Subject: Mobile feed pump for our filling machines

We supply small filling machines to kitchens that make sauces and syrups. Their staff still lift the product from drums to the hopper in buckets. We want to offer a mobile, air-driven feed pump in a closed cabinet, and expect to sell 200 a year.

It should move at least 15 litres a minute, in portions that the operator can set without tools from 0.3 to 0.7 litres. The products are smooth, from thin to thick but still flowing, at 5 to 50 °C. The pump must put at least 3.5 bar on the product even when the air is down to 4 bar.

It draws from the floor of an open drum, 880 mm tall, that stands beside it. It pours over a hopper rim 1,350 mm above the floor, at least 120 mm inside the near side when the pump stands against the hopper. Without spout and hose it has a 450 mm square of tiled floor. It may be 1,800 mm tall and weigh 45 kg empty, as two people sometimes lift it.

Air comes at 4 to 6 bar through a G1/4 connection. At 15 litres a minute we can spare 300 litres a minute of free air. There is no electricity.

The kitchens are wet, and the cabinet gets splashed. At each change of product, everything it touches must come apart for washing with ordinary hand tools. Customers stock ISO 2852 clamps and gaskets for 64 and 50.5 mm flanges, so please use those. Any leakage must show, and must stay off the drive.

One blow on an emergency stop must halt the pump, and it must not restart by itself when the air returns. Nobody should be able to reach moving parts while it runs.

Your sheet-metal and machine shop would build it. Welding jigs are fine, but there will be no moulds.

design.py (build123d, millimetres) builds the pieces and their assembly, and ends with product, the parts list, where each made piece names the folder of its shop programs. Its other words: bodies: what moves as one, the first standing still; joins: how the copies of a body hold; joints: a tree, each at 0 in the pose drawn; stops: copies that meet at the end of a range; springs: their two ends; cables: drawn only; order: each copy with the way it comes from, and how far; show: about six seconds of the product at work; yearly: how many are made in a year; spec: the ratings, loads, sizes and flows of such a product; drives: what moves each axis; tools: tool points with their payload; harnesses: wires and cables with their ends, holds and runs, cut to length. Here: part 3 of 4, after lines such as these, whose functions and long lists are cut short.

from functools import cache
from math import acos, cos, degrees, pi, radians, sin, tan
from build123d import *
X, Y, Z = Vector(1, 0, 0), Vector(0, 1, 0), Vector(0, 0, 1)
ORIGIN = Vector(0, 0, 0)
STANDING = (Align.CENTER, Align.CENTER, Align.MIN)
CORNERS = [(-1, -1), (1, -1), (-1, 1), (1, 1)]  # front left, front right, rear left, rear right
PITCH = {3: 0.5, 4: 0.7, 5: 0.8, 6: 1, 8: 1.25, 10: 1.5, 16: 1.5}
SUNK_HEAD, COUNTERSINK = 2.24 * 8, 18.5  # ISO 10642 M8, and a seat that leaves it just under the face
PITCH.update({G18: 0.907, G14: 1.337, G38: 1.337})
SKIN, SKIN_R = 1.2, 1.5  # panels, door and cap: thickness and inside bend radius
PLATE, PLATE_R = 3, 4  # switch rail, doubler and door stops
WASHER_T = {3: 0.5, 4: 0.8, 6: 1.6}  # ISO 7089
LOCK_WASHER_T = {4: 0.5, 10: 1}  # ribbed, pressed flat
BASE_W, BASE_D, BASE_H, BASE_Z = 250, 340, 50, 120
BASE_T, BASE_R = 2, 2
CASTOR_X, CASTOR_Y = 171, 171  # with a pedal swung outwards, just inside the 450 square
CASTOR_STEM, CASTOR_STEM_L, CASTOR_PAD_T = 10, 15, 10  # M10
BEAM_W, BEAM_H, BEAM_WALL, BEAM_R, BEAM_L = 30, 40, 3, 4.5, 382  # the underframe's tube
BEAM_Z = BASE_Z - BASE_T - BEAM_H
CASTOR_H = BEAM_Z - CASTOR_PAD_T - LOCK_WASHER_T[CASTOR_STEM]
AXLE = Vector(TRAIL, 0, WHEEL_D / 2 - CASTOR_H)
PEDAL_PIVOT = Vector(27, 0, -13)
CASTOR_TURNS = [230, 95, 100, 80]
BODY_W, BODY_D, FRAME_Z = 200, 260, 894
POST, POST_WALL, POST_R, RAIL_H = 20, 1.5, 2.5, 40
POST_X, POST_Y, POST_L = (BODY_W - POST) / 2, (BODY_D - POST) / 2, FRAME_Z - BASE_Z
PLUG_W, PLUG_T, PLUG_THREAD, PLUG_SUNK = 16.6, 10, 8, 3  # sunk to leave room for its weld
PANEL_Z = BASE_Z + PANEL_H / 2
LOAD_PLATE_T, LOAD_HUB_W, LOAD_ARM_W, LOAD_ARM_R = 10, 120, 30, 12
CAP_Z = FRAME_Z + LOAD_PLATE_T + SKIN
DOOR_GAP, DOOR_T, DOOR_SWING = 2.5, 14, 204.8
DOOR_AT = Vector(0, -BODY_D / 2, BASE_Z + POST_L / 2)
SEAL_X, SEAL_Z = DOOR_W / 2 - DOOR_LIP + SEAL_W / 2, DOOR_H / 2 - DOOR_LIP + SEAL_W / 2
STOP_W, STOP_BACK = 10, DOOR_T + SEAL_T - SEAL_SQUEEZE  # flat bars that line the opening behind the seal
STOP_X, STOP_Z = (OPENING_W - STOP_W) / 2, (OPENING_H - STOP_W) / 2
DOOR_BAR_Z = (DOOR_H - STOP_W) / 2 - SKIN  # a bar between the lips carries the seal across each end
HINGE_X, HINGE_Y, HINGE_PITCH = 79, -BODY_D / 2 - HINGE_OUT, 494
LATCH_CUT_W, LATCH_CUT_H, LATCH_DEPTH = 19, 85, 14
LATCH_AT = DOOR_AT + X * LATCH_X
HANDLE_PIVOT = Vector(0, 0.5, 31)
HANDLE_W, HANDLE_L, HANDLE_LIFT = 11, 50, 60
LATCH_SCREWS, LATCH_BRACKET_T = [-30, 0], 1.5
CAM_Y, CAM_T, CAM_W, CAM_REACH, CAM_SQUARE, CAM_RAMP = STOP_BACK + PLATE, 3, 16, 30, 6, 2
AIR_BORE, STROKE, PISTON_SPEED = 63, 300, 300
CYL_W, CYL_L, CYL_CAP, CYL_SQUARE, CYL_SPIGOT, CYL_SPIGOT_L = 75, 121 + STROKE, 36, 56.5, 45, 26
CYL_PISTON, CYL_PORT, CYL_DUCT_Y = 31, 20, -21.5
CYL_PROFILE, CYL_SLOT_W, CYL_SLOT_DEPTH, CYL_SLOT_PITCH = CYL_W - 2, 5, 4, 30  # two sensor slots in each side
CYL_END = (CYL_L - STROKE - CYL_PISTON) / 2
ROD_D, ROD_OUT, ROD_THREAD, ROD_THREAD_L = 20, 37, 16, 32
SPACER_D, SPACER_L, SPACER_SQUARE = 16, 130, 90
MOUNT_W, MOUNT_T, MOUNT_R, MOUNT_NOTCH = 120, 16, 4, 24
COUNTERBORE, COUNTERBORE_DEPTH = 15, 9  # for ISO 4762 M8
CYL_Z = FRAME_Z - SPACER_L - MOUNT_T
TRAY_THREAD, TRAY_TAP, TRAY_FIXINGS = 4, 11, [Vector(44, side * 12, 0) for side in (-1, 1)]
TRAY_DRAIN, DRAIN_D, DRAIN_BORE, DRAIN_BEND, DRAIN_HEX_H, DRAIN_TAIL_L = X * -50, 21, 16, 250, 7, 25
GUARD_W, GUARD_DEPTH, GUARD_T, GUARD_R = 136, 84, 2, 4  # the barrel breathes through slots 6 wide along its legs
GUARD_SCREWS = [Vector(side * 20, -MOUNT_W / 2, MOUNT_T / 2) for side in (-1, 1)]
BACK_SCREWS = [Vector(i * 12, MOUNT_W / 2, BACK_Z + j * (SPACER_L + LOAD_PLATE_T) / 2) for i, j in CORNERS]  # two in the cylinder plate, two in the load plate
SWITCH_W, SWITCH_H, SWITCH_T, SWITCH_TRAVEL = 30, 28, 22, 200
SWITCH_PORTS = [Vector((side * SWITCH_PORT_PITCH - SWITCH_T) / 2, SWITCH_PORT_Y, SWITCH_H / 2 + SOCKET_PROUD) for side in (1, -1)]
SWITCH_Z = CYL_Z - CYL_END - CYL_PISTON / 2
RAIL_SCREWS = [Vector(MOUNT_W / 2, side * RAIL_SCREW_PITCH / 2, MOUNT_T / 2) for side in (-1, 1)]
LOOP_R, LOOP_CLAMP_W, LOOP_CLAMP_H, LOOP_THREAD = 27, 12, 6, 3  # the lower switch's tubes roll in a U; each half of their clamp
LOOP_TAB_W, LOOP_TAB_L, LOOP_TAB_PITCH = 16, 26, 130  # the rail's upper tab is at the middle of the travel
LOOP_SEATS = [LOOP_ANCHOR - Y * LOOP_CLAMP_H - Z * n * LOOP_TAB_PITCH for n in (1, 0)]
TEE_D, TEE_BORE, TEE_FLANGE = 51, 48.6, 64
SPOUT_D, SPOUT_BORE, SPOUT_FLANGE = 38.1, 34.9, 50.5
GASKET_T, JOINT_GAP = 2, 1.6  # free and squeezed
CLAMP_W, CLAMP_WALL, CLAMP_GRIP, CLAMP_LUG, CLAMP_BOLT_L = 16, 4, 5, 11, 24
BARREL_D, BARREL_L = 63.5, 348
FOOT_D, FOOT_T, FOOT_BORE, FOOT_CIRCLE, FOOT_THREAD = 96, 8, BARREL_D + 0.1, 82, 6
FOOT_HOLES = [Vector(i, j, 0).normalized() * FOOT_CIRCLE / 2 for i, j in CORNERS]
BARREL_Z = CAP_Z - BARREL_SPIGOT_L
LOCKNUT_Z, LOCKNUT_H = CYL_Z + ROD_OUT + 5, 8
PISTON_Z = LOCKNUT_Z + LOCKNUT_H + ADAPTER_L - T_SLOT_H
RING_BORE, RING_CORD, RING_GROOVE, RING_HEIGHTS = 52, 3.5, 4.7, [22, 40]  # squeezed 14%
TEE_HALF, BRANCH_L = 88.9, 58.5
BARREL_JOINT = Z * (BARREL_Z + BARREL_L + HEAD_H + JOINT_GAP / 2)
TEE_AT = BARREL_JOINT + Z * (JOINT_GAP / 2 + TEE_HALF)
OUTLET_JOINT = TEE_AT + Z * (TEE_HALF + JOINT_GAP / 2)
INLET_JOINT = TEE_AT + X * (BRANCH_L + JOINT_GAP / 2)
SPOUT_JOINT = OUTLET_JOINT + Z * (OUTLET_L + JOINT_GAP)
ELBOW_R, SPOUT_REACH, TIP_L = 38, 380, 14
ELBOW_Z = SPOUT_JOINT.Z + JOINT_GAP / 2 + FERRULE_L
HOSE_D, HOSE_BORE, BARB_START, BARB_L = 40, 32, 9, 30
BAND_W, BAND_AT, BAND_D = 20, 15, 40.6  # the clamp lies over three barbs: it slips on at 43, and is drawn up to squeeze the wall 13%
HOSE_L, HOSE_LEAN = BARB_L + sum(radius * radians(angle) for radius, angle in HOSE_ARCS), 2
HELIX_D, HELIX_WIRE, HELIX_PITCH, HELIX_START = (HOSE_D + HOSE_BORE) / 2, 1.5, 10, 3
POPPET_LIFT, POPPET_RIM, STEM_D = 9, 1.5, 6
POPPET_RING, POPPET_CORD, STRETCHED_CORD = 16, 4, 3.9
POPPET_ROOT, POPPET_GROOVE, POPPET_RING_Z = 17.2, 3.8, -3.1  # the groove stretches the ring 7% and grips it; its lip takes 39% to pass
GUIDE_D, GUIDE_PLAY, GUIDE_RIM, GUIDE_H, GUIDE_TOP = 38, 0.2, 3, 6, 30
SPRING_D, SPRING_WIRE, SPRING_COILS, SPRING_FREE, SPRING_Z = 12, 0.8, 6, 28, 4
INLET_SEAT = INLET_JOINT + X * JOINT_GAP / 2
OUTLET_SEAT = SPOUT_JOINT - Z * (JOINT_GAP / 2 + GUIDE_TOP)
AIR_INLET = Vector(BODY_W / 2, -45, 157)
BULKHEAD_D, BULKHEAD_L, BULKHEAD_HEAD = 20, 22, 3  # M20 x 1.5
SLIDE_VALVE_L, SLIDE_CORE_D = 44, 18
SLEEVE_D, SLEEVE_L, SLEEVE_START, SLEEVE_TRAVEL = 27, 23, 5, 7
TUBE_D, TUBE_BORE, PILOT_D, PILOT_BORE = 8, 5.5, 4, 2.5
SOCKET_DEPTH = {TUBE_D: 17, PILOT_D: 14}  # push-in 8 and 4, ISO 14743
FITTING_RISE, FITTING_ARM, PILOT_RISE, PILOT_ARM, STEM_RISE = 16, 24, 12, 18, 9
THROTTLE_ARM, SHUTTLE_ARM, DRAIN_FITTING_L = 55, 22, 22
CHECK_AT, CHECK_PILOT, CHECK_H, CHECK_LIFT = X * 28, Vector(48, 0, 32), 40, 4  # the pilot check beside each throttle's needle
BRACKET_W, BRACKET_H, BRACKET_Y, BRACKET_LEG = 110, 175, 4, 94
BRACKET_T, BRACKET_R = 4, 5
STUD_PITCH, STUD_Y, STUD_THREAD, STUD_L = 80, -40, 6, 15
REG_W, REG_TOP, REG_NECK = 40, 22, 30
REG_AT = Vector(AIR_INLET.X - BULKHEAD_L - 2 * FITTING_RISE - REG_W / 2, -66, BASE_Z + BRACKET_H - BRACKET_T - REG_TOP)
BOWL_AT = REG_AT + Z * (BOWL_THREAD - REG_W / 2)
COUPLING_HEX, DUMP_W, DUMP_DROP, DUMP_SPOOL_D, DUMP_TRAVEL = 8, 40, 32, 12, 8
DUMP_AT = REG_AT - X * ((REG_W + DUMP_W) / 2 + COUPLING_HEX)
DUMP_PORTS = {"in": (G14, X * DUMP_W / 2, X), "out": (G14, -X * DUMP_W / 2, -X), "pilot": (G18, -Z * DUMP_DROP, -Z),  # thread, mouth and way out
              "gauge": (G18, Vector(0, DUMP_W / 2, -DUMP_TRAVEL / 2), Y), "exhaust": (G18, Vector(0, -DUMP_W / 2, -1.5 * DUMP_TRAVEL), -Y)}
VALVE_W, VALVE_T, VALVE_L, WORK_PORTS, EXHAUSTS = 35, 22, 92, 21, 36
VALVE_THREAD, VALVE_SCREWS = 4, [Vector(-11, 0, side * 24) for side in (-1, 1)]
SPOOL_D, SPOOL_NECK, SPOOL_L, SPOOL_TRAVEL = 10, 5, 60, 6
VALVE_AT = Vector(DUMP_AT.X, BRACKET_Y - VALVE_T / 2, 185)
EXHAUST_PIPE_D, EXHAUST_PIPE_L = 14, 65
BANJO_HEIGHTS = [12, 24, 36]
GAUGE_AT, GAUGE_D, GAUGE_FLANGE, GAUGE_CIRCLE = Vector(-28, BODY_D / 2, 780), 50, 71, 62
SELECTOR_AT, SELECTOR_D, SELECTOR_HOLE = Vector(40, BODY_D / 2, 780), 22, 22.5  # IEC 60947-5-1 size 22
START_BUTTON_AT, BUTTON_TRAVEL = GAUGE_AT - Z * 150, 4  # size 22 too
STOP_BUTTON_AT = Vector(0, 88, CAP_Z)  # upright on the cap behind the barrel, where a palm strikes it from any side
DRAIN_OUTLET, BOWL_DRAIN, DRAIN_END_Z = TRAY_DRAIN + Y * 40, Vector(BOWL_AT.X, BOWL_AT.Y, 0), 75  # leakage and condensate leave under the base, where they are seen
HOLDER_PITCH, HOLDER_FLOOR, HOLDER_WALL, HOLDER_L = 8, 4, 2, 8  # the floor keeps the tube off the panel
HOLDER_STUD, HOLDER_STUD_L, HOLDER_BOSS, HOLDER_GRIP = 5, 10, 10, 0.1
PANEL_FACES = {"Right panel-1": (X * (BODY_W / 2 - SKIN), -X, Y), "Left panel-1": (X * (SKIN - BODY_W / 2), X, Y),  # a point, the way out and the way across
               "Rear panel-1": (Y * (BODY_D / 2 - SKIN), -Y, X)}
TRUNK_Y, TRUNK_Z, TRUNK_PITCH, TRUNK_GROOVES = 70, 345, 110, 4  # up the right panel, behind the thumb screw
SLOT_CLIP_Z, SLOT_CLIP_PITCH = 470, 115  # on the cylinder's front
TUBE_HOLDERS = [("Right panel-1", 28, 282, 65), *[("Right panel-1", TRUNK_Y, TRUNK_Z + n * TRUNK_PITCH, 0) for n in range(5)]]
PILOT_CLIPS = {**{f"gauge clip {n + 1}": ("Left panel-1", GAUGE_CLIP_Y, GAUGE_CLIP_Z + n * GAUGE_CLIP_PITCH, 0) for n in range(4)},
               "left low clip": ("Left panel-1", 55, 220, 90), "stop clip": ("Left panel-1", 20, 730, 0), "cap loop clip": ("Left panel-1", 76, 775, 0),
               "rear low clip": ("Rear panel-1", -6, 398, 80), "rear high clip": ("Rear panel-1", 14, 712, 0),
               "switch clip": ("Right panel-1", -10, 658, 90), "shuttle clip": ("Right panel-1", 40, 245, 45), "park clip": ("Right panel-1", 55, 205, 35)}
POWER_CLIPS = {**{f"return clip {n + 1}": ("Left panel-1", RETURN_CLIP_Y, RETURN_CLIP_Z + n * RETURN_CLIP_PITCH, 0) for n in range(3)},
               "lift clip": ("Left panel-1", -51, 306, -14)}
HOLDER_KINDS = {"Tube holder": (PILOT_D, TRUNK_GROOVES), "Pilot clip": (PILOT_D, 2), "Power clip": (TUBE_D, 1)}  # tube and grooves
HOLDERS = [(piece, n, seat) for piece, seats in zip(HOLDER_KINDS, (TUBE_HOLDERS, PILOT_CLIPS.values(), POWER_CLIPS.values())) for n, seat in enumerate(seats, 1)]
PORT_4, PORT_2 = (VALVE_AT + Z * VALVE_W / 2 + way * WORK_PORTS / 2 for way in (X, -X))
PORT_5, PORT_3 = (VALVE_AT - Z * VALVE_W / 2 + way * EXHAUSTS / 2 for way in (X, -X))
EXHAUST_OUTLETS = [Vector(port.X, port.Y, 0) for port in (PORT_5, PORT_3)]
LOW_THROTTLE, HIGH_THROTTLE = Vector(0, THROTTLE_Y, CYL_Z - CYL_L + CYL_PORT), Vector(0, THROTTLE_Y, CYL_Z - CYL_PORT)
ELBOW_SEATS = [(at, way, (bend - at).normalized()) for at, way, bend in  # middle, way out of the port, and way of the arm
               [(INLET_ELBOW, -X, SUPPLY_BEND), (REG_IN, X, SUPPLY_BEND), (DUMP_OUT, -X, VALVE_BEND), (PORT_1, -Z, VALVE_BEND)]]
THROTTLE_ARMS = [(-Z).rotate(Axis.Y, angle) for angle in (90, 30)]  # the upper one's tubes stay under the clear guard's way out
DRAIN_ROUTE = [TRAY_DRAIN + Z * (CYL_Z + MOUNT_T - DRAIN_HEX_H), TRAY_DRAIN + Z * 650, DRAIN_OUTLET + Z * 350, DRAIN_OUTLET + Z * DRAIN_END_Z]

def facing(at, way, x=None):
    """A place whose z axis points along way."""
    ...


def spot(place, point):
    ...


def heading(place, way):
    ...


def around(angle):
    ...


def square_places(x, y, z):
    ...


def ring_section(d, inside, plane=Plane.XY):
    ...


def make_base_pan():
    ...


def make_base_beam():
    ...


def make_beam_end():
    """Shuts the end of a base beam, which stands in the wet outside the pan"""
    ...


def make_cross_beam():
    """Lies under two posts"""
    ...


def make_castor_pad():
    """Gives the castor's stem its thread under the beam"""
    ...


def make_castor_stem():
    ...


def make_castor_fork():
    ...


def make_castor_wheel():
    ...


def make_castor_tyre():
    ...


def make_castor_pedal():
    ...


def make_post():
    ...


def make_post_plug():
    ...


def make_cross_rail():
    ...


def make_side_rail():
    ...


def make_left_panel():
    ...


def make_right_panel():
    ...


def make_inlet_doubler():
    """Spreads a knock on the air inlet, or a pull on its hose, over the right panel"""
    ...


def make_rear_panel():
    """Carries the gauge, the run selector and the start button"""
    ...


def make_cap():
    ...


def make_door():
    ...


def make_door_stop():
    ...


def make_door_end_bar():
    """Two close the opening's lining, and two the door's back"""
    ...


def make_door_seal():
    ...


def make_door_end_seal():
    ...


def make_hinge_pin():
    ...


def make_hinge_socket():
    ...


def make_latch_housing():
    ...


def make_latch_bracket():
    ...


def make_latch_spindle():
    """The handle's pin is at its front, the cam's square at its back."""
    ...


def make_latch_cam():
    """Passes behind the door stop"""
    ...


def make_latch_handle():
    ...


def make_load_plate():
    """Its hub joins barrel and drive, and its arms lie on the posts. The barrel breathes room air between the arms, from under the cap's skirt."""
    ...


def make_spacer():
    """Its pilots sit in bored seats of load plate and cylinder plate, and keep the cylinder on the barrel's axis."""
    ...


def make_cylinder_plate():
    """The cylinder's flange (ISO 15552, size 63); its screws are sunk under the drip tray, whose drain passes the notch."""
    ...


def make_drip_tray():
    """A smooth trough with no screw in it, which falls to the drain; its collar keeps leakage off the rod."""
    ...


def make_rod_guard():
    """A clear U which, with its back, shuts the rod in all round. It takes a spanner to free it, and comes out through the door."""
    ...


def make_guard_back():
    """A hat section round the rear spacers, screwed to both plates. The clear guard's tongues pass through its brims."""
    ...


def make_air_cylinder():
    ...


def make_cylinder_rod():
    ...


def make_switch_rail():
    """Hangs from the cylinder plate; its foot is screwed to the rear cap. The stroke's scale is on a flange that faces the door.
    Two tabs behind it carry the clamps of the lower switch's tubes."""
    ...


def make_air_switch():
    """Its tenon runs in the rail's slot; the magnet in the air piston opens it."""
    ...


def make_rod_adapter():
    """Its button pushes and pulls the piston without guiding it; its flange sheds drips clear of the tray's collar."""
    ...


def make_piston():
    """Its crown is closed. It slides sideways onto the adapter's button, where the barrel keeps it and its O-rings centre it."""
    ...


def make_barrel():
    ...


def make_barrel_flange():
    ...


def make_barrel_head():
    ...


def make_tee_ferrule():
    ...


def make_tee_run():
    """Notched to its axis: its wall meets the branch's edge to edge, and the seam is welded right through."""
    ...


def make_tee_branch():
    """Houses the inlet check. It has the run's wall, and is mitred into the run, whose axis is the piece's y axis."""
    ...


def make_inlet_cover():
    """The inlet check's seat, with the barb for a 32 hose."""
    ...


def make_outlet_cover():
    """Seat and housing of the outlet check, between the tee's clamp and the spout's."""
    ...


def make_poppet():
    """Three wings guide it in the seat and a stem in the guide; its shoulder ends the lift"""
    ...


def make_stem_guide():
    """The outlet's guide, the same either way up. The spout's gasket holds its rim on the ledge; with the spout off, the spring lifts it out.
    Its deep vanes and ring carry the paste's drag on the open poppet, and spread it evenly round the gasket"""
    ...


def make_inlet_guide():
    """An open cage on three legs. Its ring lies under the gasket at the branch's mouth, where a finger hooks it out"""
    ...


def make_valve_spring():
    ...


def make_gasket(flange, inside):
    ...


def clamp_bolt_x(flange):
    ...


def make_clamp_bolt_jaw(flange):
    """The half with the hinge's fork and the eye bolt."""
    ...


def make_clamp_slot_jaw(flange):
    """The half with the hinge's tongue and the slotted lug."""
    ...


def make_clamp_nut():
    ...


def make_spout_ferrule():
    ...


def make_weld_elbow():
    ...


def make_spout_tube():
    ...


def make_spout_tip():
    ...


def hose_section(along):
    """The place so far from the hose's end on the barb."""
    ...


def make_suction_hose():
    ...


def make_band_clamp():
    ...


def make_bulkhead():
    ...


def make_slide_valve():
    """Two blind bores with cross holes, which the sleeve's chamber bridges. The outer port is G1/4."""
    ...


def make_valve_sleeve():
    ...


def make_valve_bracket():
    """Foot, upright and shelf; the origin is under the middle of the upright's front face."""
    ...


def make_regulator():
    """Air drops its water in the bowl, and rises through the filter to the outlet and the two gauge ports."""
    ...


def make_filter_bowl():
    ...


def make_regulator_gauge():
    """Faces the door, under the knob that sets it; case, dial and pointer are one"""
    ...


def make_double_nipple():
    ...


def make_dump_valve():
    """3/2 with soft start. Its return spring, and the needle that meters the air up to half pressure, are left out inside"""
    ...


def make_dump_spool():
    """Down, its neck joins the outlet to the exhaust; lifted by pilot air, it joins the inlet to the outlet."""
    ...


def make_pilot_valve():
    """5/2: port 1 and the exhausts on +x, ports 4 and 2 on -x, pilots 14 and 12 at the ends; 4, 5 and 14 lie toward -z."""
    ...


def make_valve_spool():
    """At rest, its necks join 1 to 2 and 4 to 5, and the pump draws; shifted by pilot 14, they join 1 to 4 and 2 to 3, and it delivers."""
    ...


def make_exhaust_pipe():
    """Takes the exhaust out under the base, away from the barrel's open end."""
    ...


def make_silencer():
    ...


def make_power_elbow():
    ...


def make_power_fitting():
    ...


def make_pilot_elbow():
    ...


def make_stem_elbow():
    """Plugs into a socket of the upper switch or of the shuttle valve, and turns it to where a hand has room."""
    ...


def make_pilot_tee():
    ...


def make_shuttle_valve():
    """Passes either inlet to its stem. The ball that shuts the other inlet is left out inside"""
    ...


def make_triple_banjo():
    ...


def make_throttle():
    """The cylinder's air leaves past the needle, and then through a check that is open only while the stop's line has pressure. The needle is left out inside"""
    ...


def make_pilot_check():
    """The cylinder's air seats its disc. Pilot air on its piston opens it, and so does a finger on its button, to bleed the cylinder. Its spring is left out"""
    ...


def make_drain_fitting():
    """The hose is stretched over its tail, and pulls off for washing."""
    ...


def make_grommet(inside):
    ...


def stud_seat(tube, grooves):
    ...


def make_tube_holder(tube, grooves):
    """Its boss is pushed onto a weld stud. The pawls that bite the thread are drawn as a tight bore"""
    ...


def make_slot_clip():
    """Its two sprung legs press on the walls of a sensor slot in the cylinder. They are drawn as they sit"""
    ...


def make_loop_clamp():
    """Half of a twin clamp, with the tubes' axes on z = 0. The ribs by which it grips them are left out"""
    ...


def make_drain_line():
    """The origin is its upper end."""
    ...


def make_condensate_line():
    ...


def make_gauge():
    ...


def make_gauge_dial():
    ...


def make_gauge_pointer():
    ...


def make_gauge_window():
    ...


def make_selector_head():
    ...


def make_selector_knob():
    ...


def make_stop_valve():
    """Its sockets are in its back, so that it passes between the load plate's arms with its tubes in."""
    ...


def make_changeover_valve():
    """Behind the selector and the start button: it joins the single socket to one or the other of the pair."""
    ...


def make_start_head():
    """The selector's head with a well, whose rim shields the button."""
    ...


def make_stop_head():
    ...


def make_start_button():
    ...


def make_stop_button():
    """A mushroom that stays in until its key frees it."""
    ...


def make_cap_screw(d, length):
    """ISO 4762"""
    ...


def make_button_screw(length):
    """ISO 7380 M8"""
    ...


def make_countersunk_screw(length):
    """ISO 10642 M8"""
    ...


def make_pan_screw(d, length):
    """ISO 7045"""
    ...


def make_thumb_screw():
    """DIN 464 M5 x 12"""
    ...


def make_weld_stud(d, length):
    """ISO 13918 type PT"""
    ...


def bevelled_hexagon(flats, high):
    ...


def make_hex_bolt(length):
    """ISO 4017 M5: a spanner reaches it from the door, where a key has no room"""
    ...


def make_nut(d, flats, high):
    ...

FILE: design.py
def make_lock_nut():
    """ISO 7040 M6"""
    with BuildPart() as nut:
        bevelled_hexagon(10, 5.2)
        with Locations(Z * 5.2):
            Cone(4.7, 4, 1.8, align=STANDING)
        Hole(6 / 2)
    return nut.part


def make_washer(inside, d, t):
    with BuildPart() as washer:
        extrude(ring_section(d, inside), t)
    return washer.part


def make_o_ring(inside, cord):
    with BuildPart() as ring:
        Torus((inside + cord) / 2, cord / 2)
    return ring.part


# Where the units sit

def holder_place(panel, across, z, lean):
    """Its z axis points away from the panel, and its y axis along the tubes."""
    origin, out, sideways = PANEL_FACES[panel]
    along = Z * cos(radians(lean)) + sideways * sin(radians(lean))
    return facing(origin + sideways * across + Z * z, out, along.cross(out))


CASTORS = [facing(at, Z, around(turn)) for at, turn in zip(square_places(CASTOR_X, CASTOR_Y, CASTOR_H), CASTOR_TURNS)]
BRAKED = CASTORS[:2]
HINGES = [Vector(HINGE_X, HINGE_Y, DOOR_AT.Z + side * HINGE_PITCH / 2) for side in (-1, 1)]
STUDS = [Vector(side * STUD_PITCH / 2, STUD_Y, BASE_Z) for side in (-1, 1)]
VALVE = facing(VALVE_AT, -X, -Z)
VALVE_FIXINGS = [facing(spot(VALVE, at) - Y * VALVE_T / 2, -Y) for at in VALVE_SCREWS]
SWITCHES = [Vector(MOUNT_W / 2, 0, z) for z in (SWITCH_Z - STROKE, SWITCH_Z)]
LOWER_SWITCH, UPPER_SWITCH = facing(SWITCHES[0], Z), facing(SWITCHES[1], -Z)
LOOP_CLAMPS = [facing(seat + Vector(0, LOOP_CLAMP_H, CYL_Z), Y, -X) for seat in LOOP_SEATS]
CHECKS = [facing(INLET_SEAT, -X, Z), facing(OUTLET_SEAT, Z)]
TEE_CLAMPS = [facing(BARREL_JOINT, -Z, around(-78)), facing(OUTLET_JOINT, -Z, around(-75)), facing(INLET_JOINT, -X, -Y) * Rot(0, 0, 12)]
SPOUT_CLAMP = facing(SPOUT_JOINT, Z, around(-108))
CLAMP_NUTS = [clamp * facing((clamp_bolt_x(flange), CLAMP_LUG, 0), Y) * Rot(0, 0, wings)
              for clamp, flange, wings in zip([*TEE_CLAMPS, SPOUT_CLAMP], [TEE_FLANGE] * 3 + [SPOUT_FLANGE], [20, 50, 0, 120])]
HOSE = facing(INLET_SEAT + X * BARB_START, X, -Z) * Rot(0, 0, HOSE_LEAN)
SLIDE_VALVE = facing(AIR_INLET + X * BULKHEAD_HEAD, X)
POWER_ELBOWS = [facing(at - way * FITTING_RISE, way, arm) for at, way, arm in ELBOW_SEATS]
POWER_FITTINGS = [facing(at, Z, Y) for at in (PORT_4, PORT_2)]
DUMP_SEATS = {name: facing(DUMP_AT + mouth, way) for name, (_, mouth, way) in DUMP_PORTS.items()}
SHUTTLE = facing(VALVE_AT + X * VALVE_L / 2, X, Z)  # in pilot 14
PILOT_ELBOWS = [facing(VALVE_AT - X * VALVE_L / 2, -X, Y) * Rot(0, 0, -35), DUMP_SEATS["pilot"] * Rot(0, 0, 150), DUMP_SEATS["gauge"] * Rot(0, 0, 135)]  # the first in pilot 12
THROTTLES = [facing(at + Y * FITTING_RISE, -Y, arm) for at, arm in zip((LOW_THROTTLE, HIGH_THROTTLE), THROTTLE_ARMS)]
PILOT_TEES = [place * facing(CHECK_PILOT, X) for place in THROTTLES]
BANJO = facing(REG_AT + Y * REG_W / 2, Y, X)
GAUGE, SELECTOR = facing(GAUGE_AT, Y, -X), facing(SELECTOR_AT, Y, X)
STOP_BUTTON, START_BUTTON = facing(STOP_BUTTON_AT, Z, -X), facing(START_BUTTON_AT, Y, X)
STOP_VALVE, START_VALVE = (place * Rot(0, 0, -90) for place in (STOP_BUTTON, START_BUTTON))
SELECTOR_VALVE = SELECTOR * Rot(0, 0, 180)
SLOT_CLIPS = [facing((CYL_SLOT_PITCH / 2, -CYL_PROFILE / 2, SLOT_CLIP_Z + n * SLOT_CLIP_PITCH), -Y) for n in range(2)]
STEM_ELBOWS = ([UPPER_SWITCH * facing(port, Z, Y) for port in SWITCH_PORTS]
               + [SHUTTLE * facing((side * SHUTTLE_ARM, 0, PILOT_RISE), X * side, Z) for side in (1, -1)])
SPACERS = square_places(SPACER_SQUARE / 2, SPACER_SQUARE / 2, FRAME_Z - SPACER_L)
CYLINDER_SCREWS = square_places(CYL_SQUARE / 2, CYL_SQUARE / 2, CYL_Z + MOUNT_T - COUNTERBORE_DEPTH)
GAUGE_SCREWS = [GAUGE * Pos(around(angle) * GAUGE_CIRCLE / 2) for angle in (90, 210, 330)]

if __name__ == "__main__":
    rail_z, mid_pan = FRAME_Z - RAIL_H / 2, Z * (BASE_Z - BASE_T / 2)
    base_beam, beam_end, cross_beam, castor_pad = make_base_beam(), make_beam_end(), make_cross_beam(), make_castor_pad()
    castor_stem, castor_fork, castor_pedal = make_castor_stem(), make_castor_fork(), make_castor_pedal()
    castor_wheel, castor_tyre = make_castor_wheel(), make_castor_tyre()
    post, post_plug, cross_rail, side_rail = make_post(), make_post_plug(), make_cross_rail(), make_side_rail()
    door_stop, door_end_bar, door_seal, door_end_seal = make_door_stop(), make_door_end_bar(), make_door_seal(), make_door_end_seal()
    hinge_pin, hinge_socket, spacer, air_switch = make_hinge_pin(), make_hinge_socket(), make_spacer(), make_air_switch()
    tee_ferrule, weld_elbow = make_tee_ferrule(), make_weld_elbow()
    poppet, valve_spring = make_poppet(), make_valve_spring()
    tee_gasket, clamp_nut = make_gasket(TEE_FLANGE, TEE_BORE), make_clamp_nut()
    bolt_jaw, slot_jaw = make_clamp_bolt_jaw(TEE_FLANGE), make_clamp_slot_jaw(TEE_FLANGE)
    power_elbow, pilot_elbow, throttle, silencer = make_power_elbow(), make_pilot_elbow(), make_throttle(), make_silencer()
    pilot_check, pilot_tee = make_pilot_check(), make_pilot_tee()
    large_washer, plate_screw = make_washer(5.3, 15, 1), make_countersunk_screw(20)
    tube_holder, pilot_clip, power_clip = (make_tube_holder(*kind) for kind in HOLDER_KINDS.values())
    holder_stud, stem_elbow, loop_clamp = make_weld_stud(HOLDER_STUD, HOLDER_STUD_L), make_stem_elbow(), make_loop_clamp()
    panel_nut, panel_valve = make_nut(SELECTOR_D, 27, 5), make_changeover_valve()

    cap_screw, tray_screw, barrel_screw, latch_screw = make_button_screw(25), make_cap_screw(8, 25), make_cap_screw(FOOT_THREAD, 20), make_pan_screw(4, 8)
    hex_bolt, back_screw, washer = make_hex_bolt(12), make_hex_bolt(10), make_washer(6.4, 12, WASHER_T[6])

    assembly = Compound(children=[
        Pos(0, 0, BASE_Z) * make_base_pan(),  # Base pan-1
        *[facing((side * CASTOR_X, 0, BEAM_Z + BEAM_H / 2), Z, Y) * base_beam for side in (-1, 1)],  # Base beam
        *[facing((i * CASTOR_X, j * BEAM_L / 2, BEAM_Z + BEAM_H / 2), Y * j) * beam_end for i, j in CORNERS],  # Beam end
        *[Pos(0, side * POST_Y, BEAM_Z + BEAM_H / 2) * cross_beam for side in (-1, 1)],  # Cross beam
        *[Pos(at) * castor_pad for at in square_places(CASTOR_X, CASTOR_Y, BEAM_Z - CASTOR_PAD_T)],  # Castor pad
        *[Pos(place.position) * make_washer(10.5, 16, LOCK_WASHER_T[CASTOR_STEM]) for place in CASTORS],  # Castor lock washer
        *[Pos(place.position) * castor_stem for place in CASTORS],  # Castor stem
        *[place * castor_fork for place in CASTORS],  # Castor fork
        *[place * Pos(AXLE) * castor_wheel for place in CASTORS],  # Castor wheel
        *[place * Pos(AXLE) * castor_tyre for place in CASTORS],  # Castor tyre
        *[place * Pos(PEDAL_PIVOT) * castor_pedal for place in BRAKED],  # Castor pedal

        *[Pos(at) * post for at in square_places(POST_X, POST_Y, BASE_Z)],  # Post
        *[Pos(at) * post_plug for at in square_places(POST_X, POST_Y, FRAME_Z - PLUG_SUNK - PLUG_T)],  # Post plug
        Pos(0, -POST_Y, BASE_Z + RAIL_H / 2) * cross_rail,  # Cross rail-1
        *[facing((0, side * POST_Y, rail_z), Z, -X * side) * cross_rail for side in (-1, 1)],  # Cross rail
        *[facing((side * POST_X, 0, rail_z), Z, Y * side) * side_rail for side in (-1, 1)],  # Side rail
        facing((-BODY_W / 2, 0, PANEL_Z), -X, -Y) * make_left_panel(),  # Left panel-1
        facing((BODY_W / 2, 0, PANEL_Z), X, Y) * make_right_panel(),  # Right panel-1
        facing(AIR_INLET - X * SKIN, -X) * make_inlet_doubler(),  # Inlet doubler-1
        facing((0, BODY_D / 2, PANEL_Z), Y, -X) * make_rear_panel(),  # Rear panel-1
        Pos(0, 0, CAP_Z) * make_cap(),  # Cap-1
        *[Pos(at) * cap_screw for at in square_places(POST_X, POST_Y, CAP_Z)],  # Cap screw

        facing(DOOR_AT, -Y) * make_door(),  # Door-1
        *[facing(DOOR_AT + Vector(side * STOP_X, STOP_BACK, 0), Y) * door_stop for side in (-1, 1)],  # Door stop
        *[facing(DOOR_AT + Vector(0, STOP_BACK, side * STOP_Z), Y, Z) * door_end_bar for side in (-1, 1)],  # Door end bar
        *[facing(DOOR_AT + Vector(0, DOOR_T, side * DOOR_BAR_Z), -Y, Z) * door_end_bar for side in (-1, 1)],  # Door end bar
        *[facing(DOOR_AT + Vector(side * SEAL_X, DOOR_T, 0), Y) * door_seal for side in (-1, 1)],  # Door seal
        *[facing(DOOR_AT + Vector(0, DOOR_T, side * SEAL_Z), Y, Z) * door_end_seal for side in (-1, 1)],  # Door end seal
        *[Pos(at) * hinge_pin for at in HINGES],  # Hinge pin
        *[Pos(at) * hinge_socket for at in HINGES],  # Hinge socket
        Pos(LATCH_AT) * make_latch_housing(),  # Latch housing-1
        Pos(LATCH_AT) * make_latch_bracket(),  # Latch bracket-1
        Pos(LATCH_AT + Z * HANDLE_PIVOT.Z) * make_latch_spindle(),  # Latch spindle-1
        Pos(LATCH_AT + Vector(0, CAM_Y, HANDLE_PIVOT.Z)) * make_latch_cam(),  # Latch cam-1
        Pos(LATCH_AT + HANDLE_PIVOT) * make_latch_handle(),  # Latch handle-1
        *[facing(LATCH_AT + Vector(0, LATCH_DEPTH + LATCH_BRACKET_T, z), Y) * latch_screw for z in LATCH_SCREWS],  # Latch screw
        facing(LATCH_AT + Vector(0, CAM_Y + CAM_T, HANDLE_PIVOT.Z), Y) * latch_screw,  # Latch screw-3

        Pos(0, 0, FRAME_Z) * make_load_plate(),  # Load plate-1
        *[Pos(at) * spacer for at in SPACERS],  # Spacer
        *[Pos(at + Z * (SPACER_L + LOAD_PLATE_T - (COUNTERSINK - SUNK_HEAD) / 2)) * plate_screw for at in SPACERS],  # Plate screw
        Pos(0, 0, CYL_Z) * make_cylinder_plate(),  # Cylinder plate-1
        *[facing(at - Z * MOUNT_T, -Z) * tray_screw for at in SPACERS],  # Tray screw
        *[Pos(at) * make_cap_screw(8, 20) for at in CYLINDER_SCREWS],  # Cylinder screw
        Pos(0, 0, CYL_Z + MOUNT_T) * make_drip_tray(),  # Drip tray-1
        *[facing(at + Z * CYL_Z, -Z) * make_cap_screw(TRAY_THREAD, 25) for at in TRAY_FIXINGS],  # Trough screw
        Pos(0, 0, CYL_Z) * make_rod_guard(),  # Rod guard-1
        *[facing(at + Vector(0, -GUARD_T, CYL_Z), -Y) * large_washer for at in GUARD_SCREWS],  # Guard washer
        *[facing(at + Vector(0, -GUARD_T - 1, CYL_Z), -Y) * hex_bolt for at in GUARD_SCREWS],  # Guard screw
        Pos(0, 0, CYL_Z) * make_guard_back(),  # Guard back-1
        *[facing(at + Vector(0, SKIN, CYL_Z), Y) * back_screw for at in BACK_SCREWS],  # Guard back screw
        Pos(0, 0, CYL_Z) * make_air_cylinder(),  # Air cylinder-1
        Pos(0, 0, CYL_Z) * make_cylinder_rod(),  # Cylinder rod-1
        *[place * throttle for place in THROTTLES],  # Throttle
        *[place * Pos(CHECK_AT) * pilot_check for place in THROTTLES],  # Pilot check
        *[place * pilot_tee for place in PILOT_TEES],  # Pilot tee
        Pos(0, 0, CYL_Z) * make_switch_rail(),  # Switch rail-1
        *[facing(at + Vector(PLATE, 0, CYL_Z), X) * hex_bolt for at in RAIL_SCREWS],  # Rail top screw
        *[facing((CYL_SQUARE / 2, side * CYL_SQUARE / 2, CYL_Z - CYL_L - PLATE), -Z) * make_cap_screw(8, 16) for side in (-1, 1)],  # Rail foot screw
        *[place * air_switch for place in (LOWER_SWITCH, UPPER_SWITCH)],  # Air switch
        *[place * stem_elbow for place in STEM_ELBOWS],  # Stem elbow
        *[place * Rot(0, turn, 0) * loop_clamp for place in LOOP_CLAMPS for turn in (180, 0)],  # Loop clamp
        *[place * Pos(0, 0, LOOP_CLAMP_H) * make_washer(3.2, 7, WASHER_T[LOOP_THREAD]) for place in LOOP_CLAMPS],  # Loop washer
        *[place * Pos(0, 0, LOOP_CLAMP_H + WASHER_T[LOOP_THREAD]) * make_pan_screw(LOOP_THREAD, 16) for place in LOOP_CLAMPS],  # Loop screw
        *[facing(at + X * PLATE, X) * large_washer for at in SWITCHES],  # Switch washer
        facing(SWITCHES[1] + X * (PLATE + 1), X) * hex_bolt,  # Switch screw-1
        facing(SWITCHES[0] + X * (PLATE + 1), X) * make_thumb_screw(),  # Thumb screw-1
        facing(TRAY_DRAIN + Z * (CYL_Z + MOUNT_T), -Z, Y) * make_drain_fitting(),  # Drain fitting-1
        Pos(DRAIN_ROUTE[0]) * make_drain_line(),  # Drain line-1
        Pos(DRAIN_OUTLET + mid_pan) * make_grommet(DRAIN_D),  # Drain grommet-1
        Pos(BOWL_DRAIN + mid_pan) * make_grommet(TUBE_D),  # Grommet-1
        *[Pos(at + mid_pan) * make_grommet(EXHAUST_PIPE_D) for at in EXHAUST_OUTLETS],  # Exhaust grommet

        Pos(0, 0, LOCKNUT_Z) * make_nut(ROD_THREAD, 24, LOCKNUT_H),  # Rod locknut-1
        Pos(0, 0, LOCKNUT_Z + LOCKNUT_H) * make_rod_adapter(),  # Rod adapter-1
        Pos(0, 0, PISTON_Z) * make_piston(),  # Piston-1
        *[Pos(0, 0, PISTON_Z + z) * make_o_ring(RING_BORE, RING_CORD) for z in RING_HEIGHTS],  # Piston O-ring
        Pos(0, 0, BARREL_Z) * make_barrel(),  # Barrel-1
        Pos(0, 0, CAP_Z) * make_barrel_flange(),  # Barrel flange-1
        Pos(0, 0, BARREL_Z + BARREL_L) * make_barrel_head(),  # Barrel head-1
        *[Pos(at + Z * (CAP_Z + FOOT_T)) * barrel_screw for at in FOOT_HOLES],  # Barrel screw

        Pos(TEE_AT) * make_tee_run(),  # Tee run-1
        facing(TEE_AT, X) * make_tee_branch(),  # Tee branch-1
        *[facing(TEE_AT - way * TEE_HALF, way) * tee_ferrule for way in (Z, -Z)],  # Tee ferrule
        facing(INLET_SEAT, X) * make_inlet_cover(),  # Inlet cover-1
        Pos(OUTLET_JOINT + Z * JOINT_GAP / 2) * make_outlet_cover(),  # Outlet cover-1
        *[place * poppet for place in CHECKS],  # Poppet
        *[place * Pos(0, 0, POPPET_RING_Z) * make_o_ring(POPPET_ROOT, STRETCHED_CORD) for place in CHECKS],  # Poppet O-ring
        *[place * Pos(0, 0, SPRING_Z) * valve_spring for place in CHECKS],  # Valve spring
        CHECKS[0] * Pos(0, 0, JOINT_GAP) * make_inlet_guide(),  # Inlet guide-1
        CHECKS[1] * Pos(0, 0, GUIDE_TOP - GUIDE_RIM / 2) * make_stem_guide(),  # Stem guide-1
        *[place * tee_gasket for place in TEE_CLAMPS],  # Tee gasket
        *[place * bolt_jaw for place in TEE_CLAMPS],  # Tee clamp bolt half
        *[place * slot_jaw for place in TEE_CLAMPS],  # Tee clamp slot half
        SPOUT_CLAMP * make_gasket(SPOUT_FLANGE, SPOUT_BORE),  # Spout gasket-1
        SPOUT_CLAMP * make_clamp_bolt_jaw(SPOUT_FLANGE),  # Spout clamp bolt half-1
        SPOUT_CLAMP * make_clamp_slot_jaw(SPOUT_FLANGE),  # Spout clamp slot half-1
        *[place * clamp_nut for place in CLAMP_NUTS],  # Clamp wing nut

        Pos(SPOUT_JOINT + Z * JOINT_GAP / 2) * make_spout_ferrule(),  # Spout ferrule-1
        *[facing((x, 0, ELBOW_Z), Z, way) * weld_elbow for x, way in ((0, -X), (-SPOUT_REACH, X))],  # Weld elbow
        facing((-ELBOW_R, 0, ELBOW_Z + ELBOW_R), -X) * make_spout_tube(),  # Spout tube-1
        Pos(-SPOUT_REACH, 0, ELBOW_Z - TIP_L) * make_spout_tip(),  # Spout tip-1
        HOSE * make_suction_hose(),  # Suction hose-1
        facing(INLET_SEAT + X * (BARB_START + BAND_AT), X, -Z) * make_band_clamp(),  # Band clamp-1

        facing(AIR_INLET, X) * make_bulkhead(),  # Bulkhead-1
        facing(AIR_INLET - X * (SKIN + PLATE), -X) * make_nut(BULKHEAD_D, 24, 5),  # Bulkhead nut-1
        SLIDE_VALVE * make_slide_valve(),  # Slide valve-1
        SLIDE_VALVE * Pos(0, 0, SLEEVE_START) * make_valve_sleeve(),  # Valve sleeve-1
        Pos(0, BRACKET_Y, BASE_Z) * make_valve_bracket(),  # Valve bracket-1
        *[Pos(at) * make_weld_stud(STUD_THREAD, STUD_L) for at in STUDS],  # Bracket stud
        *[Pos(at + Z * BRACKET_T) * washer for at in STUDS],  # Bracket washer
        *[Pos(at + Z * (BRACKET_T + WASHER_T[STUD_THREAD])) * make_lock_nut() for at in STUDS],  # Bracket nut
        Pos(REG_AT) * make_regulator(),  # Regulator-1
        Pos(BOWL_AT) * make_filter_bowl(),  # Filter bowl-1
        Pos(BOWL_DRAIN + Z * DRAIN_END_Z) * make_condensate_line(),  # Condensate line-1
        Pos(REG_AT + Z * (REG_TOP + BRACKET_T)) * make_nut(REG_NECK, 36, 6),  # Regulator nut-1
        BANJO * make_triple_banjo(),  # Triple banjo-1
        facing(REG_AT - Y * REG_W / 2, -Y) * make_regulator_gauge(),  # Regulator gauge-1
        DUMP_SEATS["in"] * make_double_nipple(),  # Double nipple-1
        Pos(DUMP_AT) * make_dump_valve(),  # Dump valve-1
        Pos(DUMP_AT) * make_dump_spool(),  # Dump spool-1
        VALVE * make_pilot_valve(),  # Pilot valve-1
        VALVE * Pos(0, 0, -SPOOL_TRAVEL / 2) * make_valve_spool(),  # Valve spool-1
        *[place * make_washer(4.3, 9, WASHER_T[VALVE_THREAD]) for place in VALVE_FIXINGS],  # Valve washer
        *[place * Pos(0, 0, WASHER_T[VALVE_THREAD]) * make_washer(4.3, 7, LOCK_WASHER_T[VALVE_THREAD]) for place in VALVE_FIXINGS],  # Valve lock washer
        *[place * Pos(0, 0, WASHER_T[VALVE_THREAD] + LOCK_WASHER_T[VALVE_THREAD]) * make_cap_screw(VALVE_THREAD, 30) for place in VALVE_FIXINGS],  # Valve screw
        *[facing(at, -Z) * make_exhaust_pipe() for at in (PORT_5, PORT_3)],  # Exhaust pipe
        *[facing(at - Z * EXHAUST_PIPE_L, -Z) * silencer for at in (PORT_5, PORT_3)],  # Silencer
        DUMP_SEATS["exhaust"] * silencer,  # Silencer-3
        *[place * make_power_fitting() for place in POWER_FITTINGS],  # Power fitting
        *[place * power_elbow for place in POWER_ELBOWS],  # Power elbow
        *[place * pilot_elbow for place in PILOT_ELBOWS],  # Pilot elbow
        SHUTTLE * make_shuttle_valve(),  # Shuttle valve-1
        *[holder_place(*seat) * tube_holder for seat in TUBE_HOLDERS],  # Tube holder
        *[holder_place(*seat) * pilot_clip for seat in PILOT_CLIPS.values()],  # Pilot clip
        *[holder_place(*seat) * power_clip for seat in POWER_CLIPS.values()],  # Power clip
        *[holder_place(*seat) * Pos(stud_seat(*HOLDER_KINDS[piece])) * holder_stud for piece, _, seat in HOLDERS],  # Holder stud
        *[place * make_slot_clip() for place in SLOT_CLIPS],  # Slot clip
        GAUGE * make_gauge(),  # Gauge-1
        GAUGE * make_gauge_dial(),  # Gauge dial-1
        GAUGE * Location(Z, (0, 0, 225)) * make_gauge_pointer(),  # Gauge pointer-1
        GAUGE * Pos(0, 0, 5) * make_gauge_window(),  # Gauge window-1
        *[place * Pos(0, 0, 1.5) * make_pan_screw(3, 6) for place in GAUGE_SCREWS],  # Gauge screw
        *[place * facing(-Z * SKIN, -Z) * make_nut(3, 5.5, 2.4) for place in GAUGE_SCREWS],  # Gauge nut
        SELECTOR * make_selector_head(),  # Selector head-1
        SELECTOR * make_selector_knob(),  # Selector knob-1
        SELECTOR * facing(-Z * SKIN, -Z) * panel_nut,  # Selector nut-1
        SELECTOR_VALVE * panel_valve,  # Selector valve-1
        STOP_BUTTON * make_stop_head(),  # Stop head-1
        STOP_BUTTON * make_stop_button(),  # Stop button-1
        START_BUTTON * make_start_head(),  # Start head-1
        START_BUTTON * make_start_button(),  # Start button-1
        *[place * facing(-Z * SKIN, -Z) * panel_nut for place in (STOP_BUTTON, START_BUTTON)],  # Button nut
        STOP_VALVE * make_stop_valve(),  # Stop valve-1
        START_VALVE * panel_valve,  # Start valve-1
    ])


# The product's description

def copies(piece, *numbers):
    return [f"{piece}-{n}" for n in numbers]


def made(name, material, finish, *threads):
    return {name: {"folder": name.lower().replace(" ", "_"), "material": material, "finish": finish, **({"threads": list(threads)} if threads else {})}}


def bought(name, sold_as, material, finish, grams=None, threads=(), **more):
    return {name: {"bought": sold_as, "material": material, "finish": finish, **({"grams": grams} if grams else {}), **({"threads": list(threads)} if threads else {}), **more}}


def fastener(name, size):
    return bought(name, size, STEEL, BRIGHT)


def male(d, length, at=ORIGIN, way=-Z, pitch=None):
    return {"male": True, "d": d, "pitch": pitch or PITCH[d], "from": Vector(at), "to": Vector(at) + way * length}


def female(d, length, at=ORIGIN, way=Z, pitch=None):
    return {**male(d, length, at, way, pitch), "male": False}


def joint(name, kind, on, moves, at, axis, span=None, **more):
    return {"name": name, "type": kind, "on": on, "moves": moves, "at": at, "axis": axis, **({"range": span} if span else {}), **more}


def put(names, way=None, travel=None, **more):
    return {"put": [names] if isinstance(names, str) else names, **({"from": way, "travel": travel} if travel else {}), **more}


def group(name, *steps):
    return {"group": name, "steps": list(steps)}


def close_clamp(name, n, nut, place):
    """The halves come hinged together, and are swung shut round the flanges"""
    across = heading(place, Y)
    return [put(f"{name} bolt half-{n}", -across, 70), put(f"{name} slot half-{n}", across, 70), put(f"Clamp wing nut-{nut}", across, 30)]


def delivery(seconds):
    """Up to the head; with the selector at park the piston stays there, and the barrel is empty."""
    return [{"move": {"reverse": SPOOL_TRAVEL, "inlet check": 0, "outlet check": POPPET_LIFT}, "seconds": 0.1},
            {"move": {"stroke": STROKE, "run selector": 0}, "seconds": seconds},
            {"move": {"outlet check": 0}, "seconds": 0.1}]


def pump_cycle(stroke):
    """Suction, then delivery."""
    return [{"move": {"run selector": 90, "reverse": 0, "inlet check": POPPET_LIFT}, "seconds": 0.2},
            {"move": {"stroke": STROKE - stroke}, "seconds": stroke / PISTON_SPEED},
            *delivery(stroke / PISTON_SPEED)]


def air_flow(start, end, valve, open_at, shut_at):
    started = {"main air": DUMP_TRAVEL, **CHECKS_OPEN}
    return {"of": "air", "bar": 6, "in": start, "out": end, "bore": 5, "open": {**started, valve: open_at}, "shut": {**started, valve: shut_at}}


def hose_wire():
    """Through each quarter turn of the helix."""
    turns = int((HOSE_L - HELIX_START) / HELIX_PITCH)
    places = [HOSE * hose_section(HELIX_START + n * HELIX_PITCH / 4) * Rot(0, 0, 90 * n) for n in range(4 * turns)]
    way = Vector(0, pi * HELIX_D, HELIX_PITCH).normalized()
    through = [["frame", [round(v, 1) for v in spot(place, X * HELIX_D / 2)], [round(v, 2) for v in heading(place, way)]] for place in places]
    return {"d": HELIX_WIRE, "finish": "zinc steel", "through": through}


def socket(name, copy, place, mouth, out, **more):
    return {name: {"on": copy, "by": "fitting", "at": spot(place, mouth), "out": heading(place, out), **more}}


def grip(name, copy, place, at, way, **more):
    """The tube passes along (1) or against (-1) the holder's y axis."""
    return {name: {"by": copy, "at": spot(place, at), "along": heading(place, Y * way), **more}}


def clip(name, groove=0, way=1, **more):
    """A pilot clip's grooves are -1 and 1."""
    piece, seats, tube = ("Pilot clip", PILOT_CLIPS, PILOT_D) if name in PILOT_CLIPS else ("Power clip", POWER_CLIPS, TUBE_D)
    at = Vector(groove * HOLDER_PITCH / 2, 0, HOLDER_FLOOR + tube / 2)
    return grip(name, f"{piece}-{list(seats).index(name) + 1}", holder_place(*seats[name]), at, way, **more)


def slot_clip(n):
    return grip(f"slot clip {n}", f"Slot clip-{n}", SLOT_CLIPS[n - 1], Z * (HOLDER_FLOOR + PILOT_D / 2), -1)


def in_line(holds, pitch):
    """A straight row of holds, with the free length between each two."""
    return [item for hold in holds for item in (pitch + ROW_SLACK, hold)][1:]


def holder(n, groove, way=1, **more):
    """The right panel's holders count from the bottom, and their grooves from the rear."""
    at = Vector((groove - (TRUNK_GROOVES + 1) / 2) * HOLDER_PITCH, 0, HOLDER_FLOOR + PILOT_D / 2)
    return grip(f"holder {n}", f"Tube holder-{n}", holder_place(*TUBE_HOLDERS[n - 1]), at, way, **more)


def trunk(groove, first, last):
    way = 1 if last > first else -1
    return in_line([holder(n, groove, way) for n in range(first, last + way, way)], TRUNK_PITCH)

def switch_loop(port):
    """From the lower switch's inlet (1) or outlet (2) over the rolling U, and down through both clamps."""
    mouth = SWITCH_PORTS[port - 1]
    crown = spot(LOWER_SWITCH, mouth) + Vector(0, LOOP_R, SWITCH_TRAVEL / 2 + LOOP_SPARE + LOOP_R)
    clamps = [grip(f"clamp {n}", f"Loop clamp-{2 * n}", LOOP_CLAMPS[n - 1], -X * (mouth.X + SWITCH_T / 2), -1) for n in (2, 1)]
    return [socket(f"lower switch {port}", "Air switch-1", LOWER_SWITCH, mouth, Z), SWITCH_LOOP_L, crown, *in_line(clamps, LOOP_TAB_PITCH)]


def banjo(n, after):
    return socket(f"banjo {n}", "Triple banjo-1", BANJO, (FITTING_ARM, 0, BANJO_HEIGHTS[n - 1]), X, after=after)


def power_socket(name, n):
    return socket(name, f"Power elbow-{n}", POWER_ELBOWS[n - 1], (FITTING_ARM, 0, FITTING_RISE), X)


def pilot_socket(name, n):
    return socket(name, f"Pilot elbow-{n}", PILOT_ELBOWS[n - 1], (PILOT_ARM, 0, PILOT_RISE), X, after=VALVES_ON_BENCH)


def work_port(name, n):
    return socket(name, f"Power fitting-{n}", POWER_FITTINGS[n - 1], Z * FITTING_ARM, Z, after=VALVES_ON_BENCH)


def throttle_port(name, n):
    return socket(name, f"Throttle-{n}", THROTTLES[n - 1], (THROTTLE_ARM, 0, FITTING_RISE), X, after=DRIVE_IN)


def check_tee(name, n, side, **more):
    return socket(name, f"Pilot tee-{n}", PILOT_TEES[n - 1], (side * PILOT_ARM, 0, PILOT_RISE), X * side, **more)


def stem_socket(name, n, after):
    return socket(name, f"Stem elbow-{n}", STEM_ELBOWS[n - 1], (PILOT_ARM, 0, STEM_RISE), X, after=after)


def pushed_in(port, d, way):
    """The tube's end on the floor of its socket, its length in there, and the collet that grips it as it leaves (1) or enters (-1)."""
    (name, mouth), = port.items()
    collet = {"by": mouth["on"], "at": mouth["at"], "along": mouth["out"] * way, **({"after": mouth["after"]} if "after" in mouth else {})}
    return [{name: {**mouth, "at": mouth["at"] - mouth["out"] * SOCKET_DEPTH[d]}}, SOCKET_DEPTH[d], {f"{name} collet": collet}][::way]


def air_line(name, d, colour, after, *course):
    """One tube: its sockets and holds in turn, and between them its free length and the points where it is led."""
    route = [*pushed_in(course[0], d, 1), *course[1:-1], *pushed_in(course[-1], d, -1)]
    stations = {key: station for item in route if isinstance(item, dict) for key, station in item.items()}
    first, *holds, last = stations
    return {"name": name, "after": after, "ends": {key: {**stations[key], "keyed": f"marker sleeve {name}"} for key in (first, last)},
            "holds": {key: stations[key] for key in holds}, "runs": [[next(iter(item)) if isinstance(item, dict) else item for item in route]],
            "cables": [{"kind": f"{colour} PU hose {d}x{TUBE_BORE if d == TUBE_D else PILOT_BORE}", "d": d, "from": first, "to": last}]}


def holders_on(panel):
    return [f"{piece}-{n}" for piece, n, seat in HOLDERS if seat[0] == panel]


def studs_on(panel):
    return [f"Holder stud-{n}" for n, (_, _, seat) in enumerate(HOLDERS, 1) if seat[0] == panel]


STEEL, WET_STEEL, ALUMINIUM, BRASS = "stainless steel 304", "stainless steel 316L", "aluminium 6061-T6", "brass CW617N"
BRUSHED, BRIGHT, AIR_BLUE, BLACK = "brushed stainless steel", "polished stainless steel", "#1f74d0 plastic", "black plastic"
CASTOR = "swivel castor 50, stem M10, 40 kg, front pair with brake"
HINGE = "weld-on lift-off hinge 8 x 44, stainless"
LATCH = "flush lift-and-turn cabinet latch 22 x 90 with lock"
CYLINDER = "air cylinder ISO 15552 63 x 300, cushioned, magnetic piston, 10 bar"
SLEEVE_VALVE = "3/2 hand slide valve G1/4, 10 bar"
PILOT_VALVE = "5/2 valve G1/4, double air pilot, 1.5 to 8 bar"
SPEED_CONTROL = "meter-out speed control with pilot-operated check and bleed button, G3/8, push-in 8, pilot G1/8, 1 to 10 bar"
REGULATOR = "filter-regulator G1/4, 0.5 to 8.5 bar, 40 micron, semi-automatic drain"
PRESSURE_GAUGE = "panel pressure gauge 50, 0 to 10 bar, with a push-in tee 4"
SELECTOR_HEAD = "selector head 22, two positions, latching"
DUMP_VALVE = "3/2 soft-start and dump valve G1/4, air pilot from 2.5 bar, spring return"
STOP_HEAD = "emergency stop head 22, red mushroom 40 on a yellow disc, latching, key release, IP66"
START_HEAD = "flush push button head 22, spring return"
BOTH, FOUR = (1, 2), (1, 2, 3, 4)
DOOR_SEALS = copies("Door seal", *BOTH) + copies("Door end seal", *BOTH)
CHECK_NAMES = ["inlet", "outlet"]
PILOT_CHECKS = ["lower pilot check", "upper pilot check"]
CHECKS_OPEN, CHECKS_SHUT = dict.fromkeys(PILOT_CHECKS, CHECK_LIFT), dict.fromkeys(PILOT_CHECKS, 0)
UNLATCHED = {"handle": HANDLE_LIFT, "latch": 90}
SLACKENED, SWITCH_ENGAGED = 360, 10.5  # a clamp screw frees its work in one turn; the thumb screw's length in the switch
AIR_MOUTH = spot(SLIDE_VALVE, Z * (SLIDE_VALVE_L - 3))
OVER_AIR_PISTON, UNDER_AIR_PISTON = Vector(0, CYL_DUCT_Y, CYL_Z - CYL_END - 10), Vector(0, CYL_DUCT_Y, CYL_Z - CYL_L + CYL_END - 5)
SPOUT_MOUTH = Vector(-SPOUT_REACH, 0, ELBOW_Z - TIP_L)
ROW_SLACK, LOOP_SPARE = 0.1, 20  # at each end of its travel, the switch's loop keeps so much straight tube
SWITCH_LOOP_L = round(pi * LOOP_R + SWITCH_TRAVEL / 2 + 2 * LOOP_SPARE)
VALVES_ON_BENCH, RAIL_ON_BENCH, DRIVE_ON_BENCH = "Regulator nut-1", "Loop clamp-4", "Guard back screw-4"  # the steps after which tubes are laid
CABINET_EMPTY, DRIVE_IN = "Power elbow-1", "@drive"

product = {
    "name": "Mobile pneumatic liquid feed pump",
    "yearly": 200,
    "pieces": {
        **made("Base pan", STEEL, BRUSHED),
        **made("Base beam", STEEL, BRUSHED),
        **made("Beam end", STEEL, BRUSHED),
        **made("Cross beam", STEEL, BRUSHED),
        **made("Castor pad", STEEL, BRUSHED, female(CASTOR_STEM, CASTOR_PAD_T)),
        **made("Post", STEEL, BRUSHED),
        **made("Post plug", STEEL, BRUSHED, female(PLUG_THREAD, PLUG_T)),
        **made("Cross rail", STEEL, BRUSHED),
        **made("Side rail", STEEL, BRUSHED),
        **made("Left panel", STEEL, BRUSHED),
        **made("Right panel", STEEL, BRUSHED),
        **made("Inlet doubler", STEEL, BRUSHED),
        **made("Rear panel", STEEL, BRUSHED),
        **made("Cap", STEEL, BRUSHED),
        **made("Door", STEEL, BRUSHED),
        **made("Door stop", STEEL, BRUSHED),
        **made("Door end bar", STEEL, BRUSHED),
        **made("Door seal", "foam", "black rubber"),
        **made("Door end seal", "foam", "black rubber"),
        **made("Load plate", STEEL, BRUSHED),
        **made("Spacer", STEEL, BRUSHED),
        **made("Cylinder plate", ALUMINIUM, "anodised aluminium"),
        **made("Drip tray", "acetal (POM)", "white plastic"),
        **made("Rod guard", "PC", "clear"),
        **made("Guard back", STEEL, BRUSHED),
        **made("Switch rail", STEEL, BRUSHED),
        **made("Valve bracket", STEEL, BRUSHED),
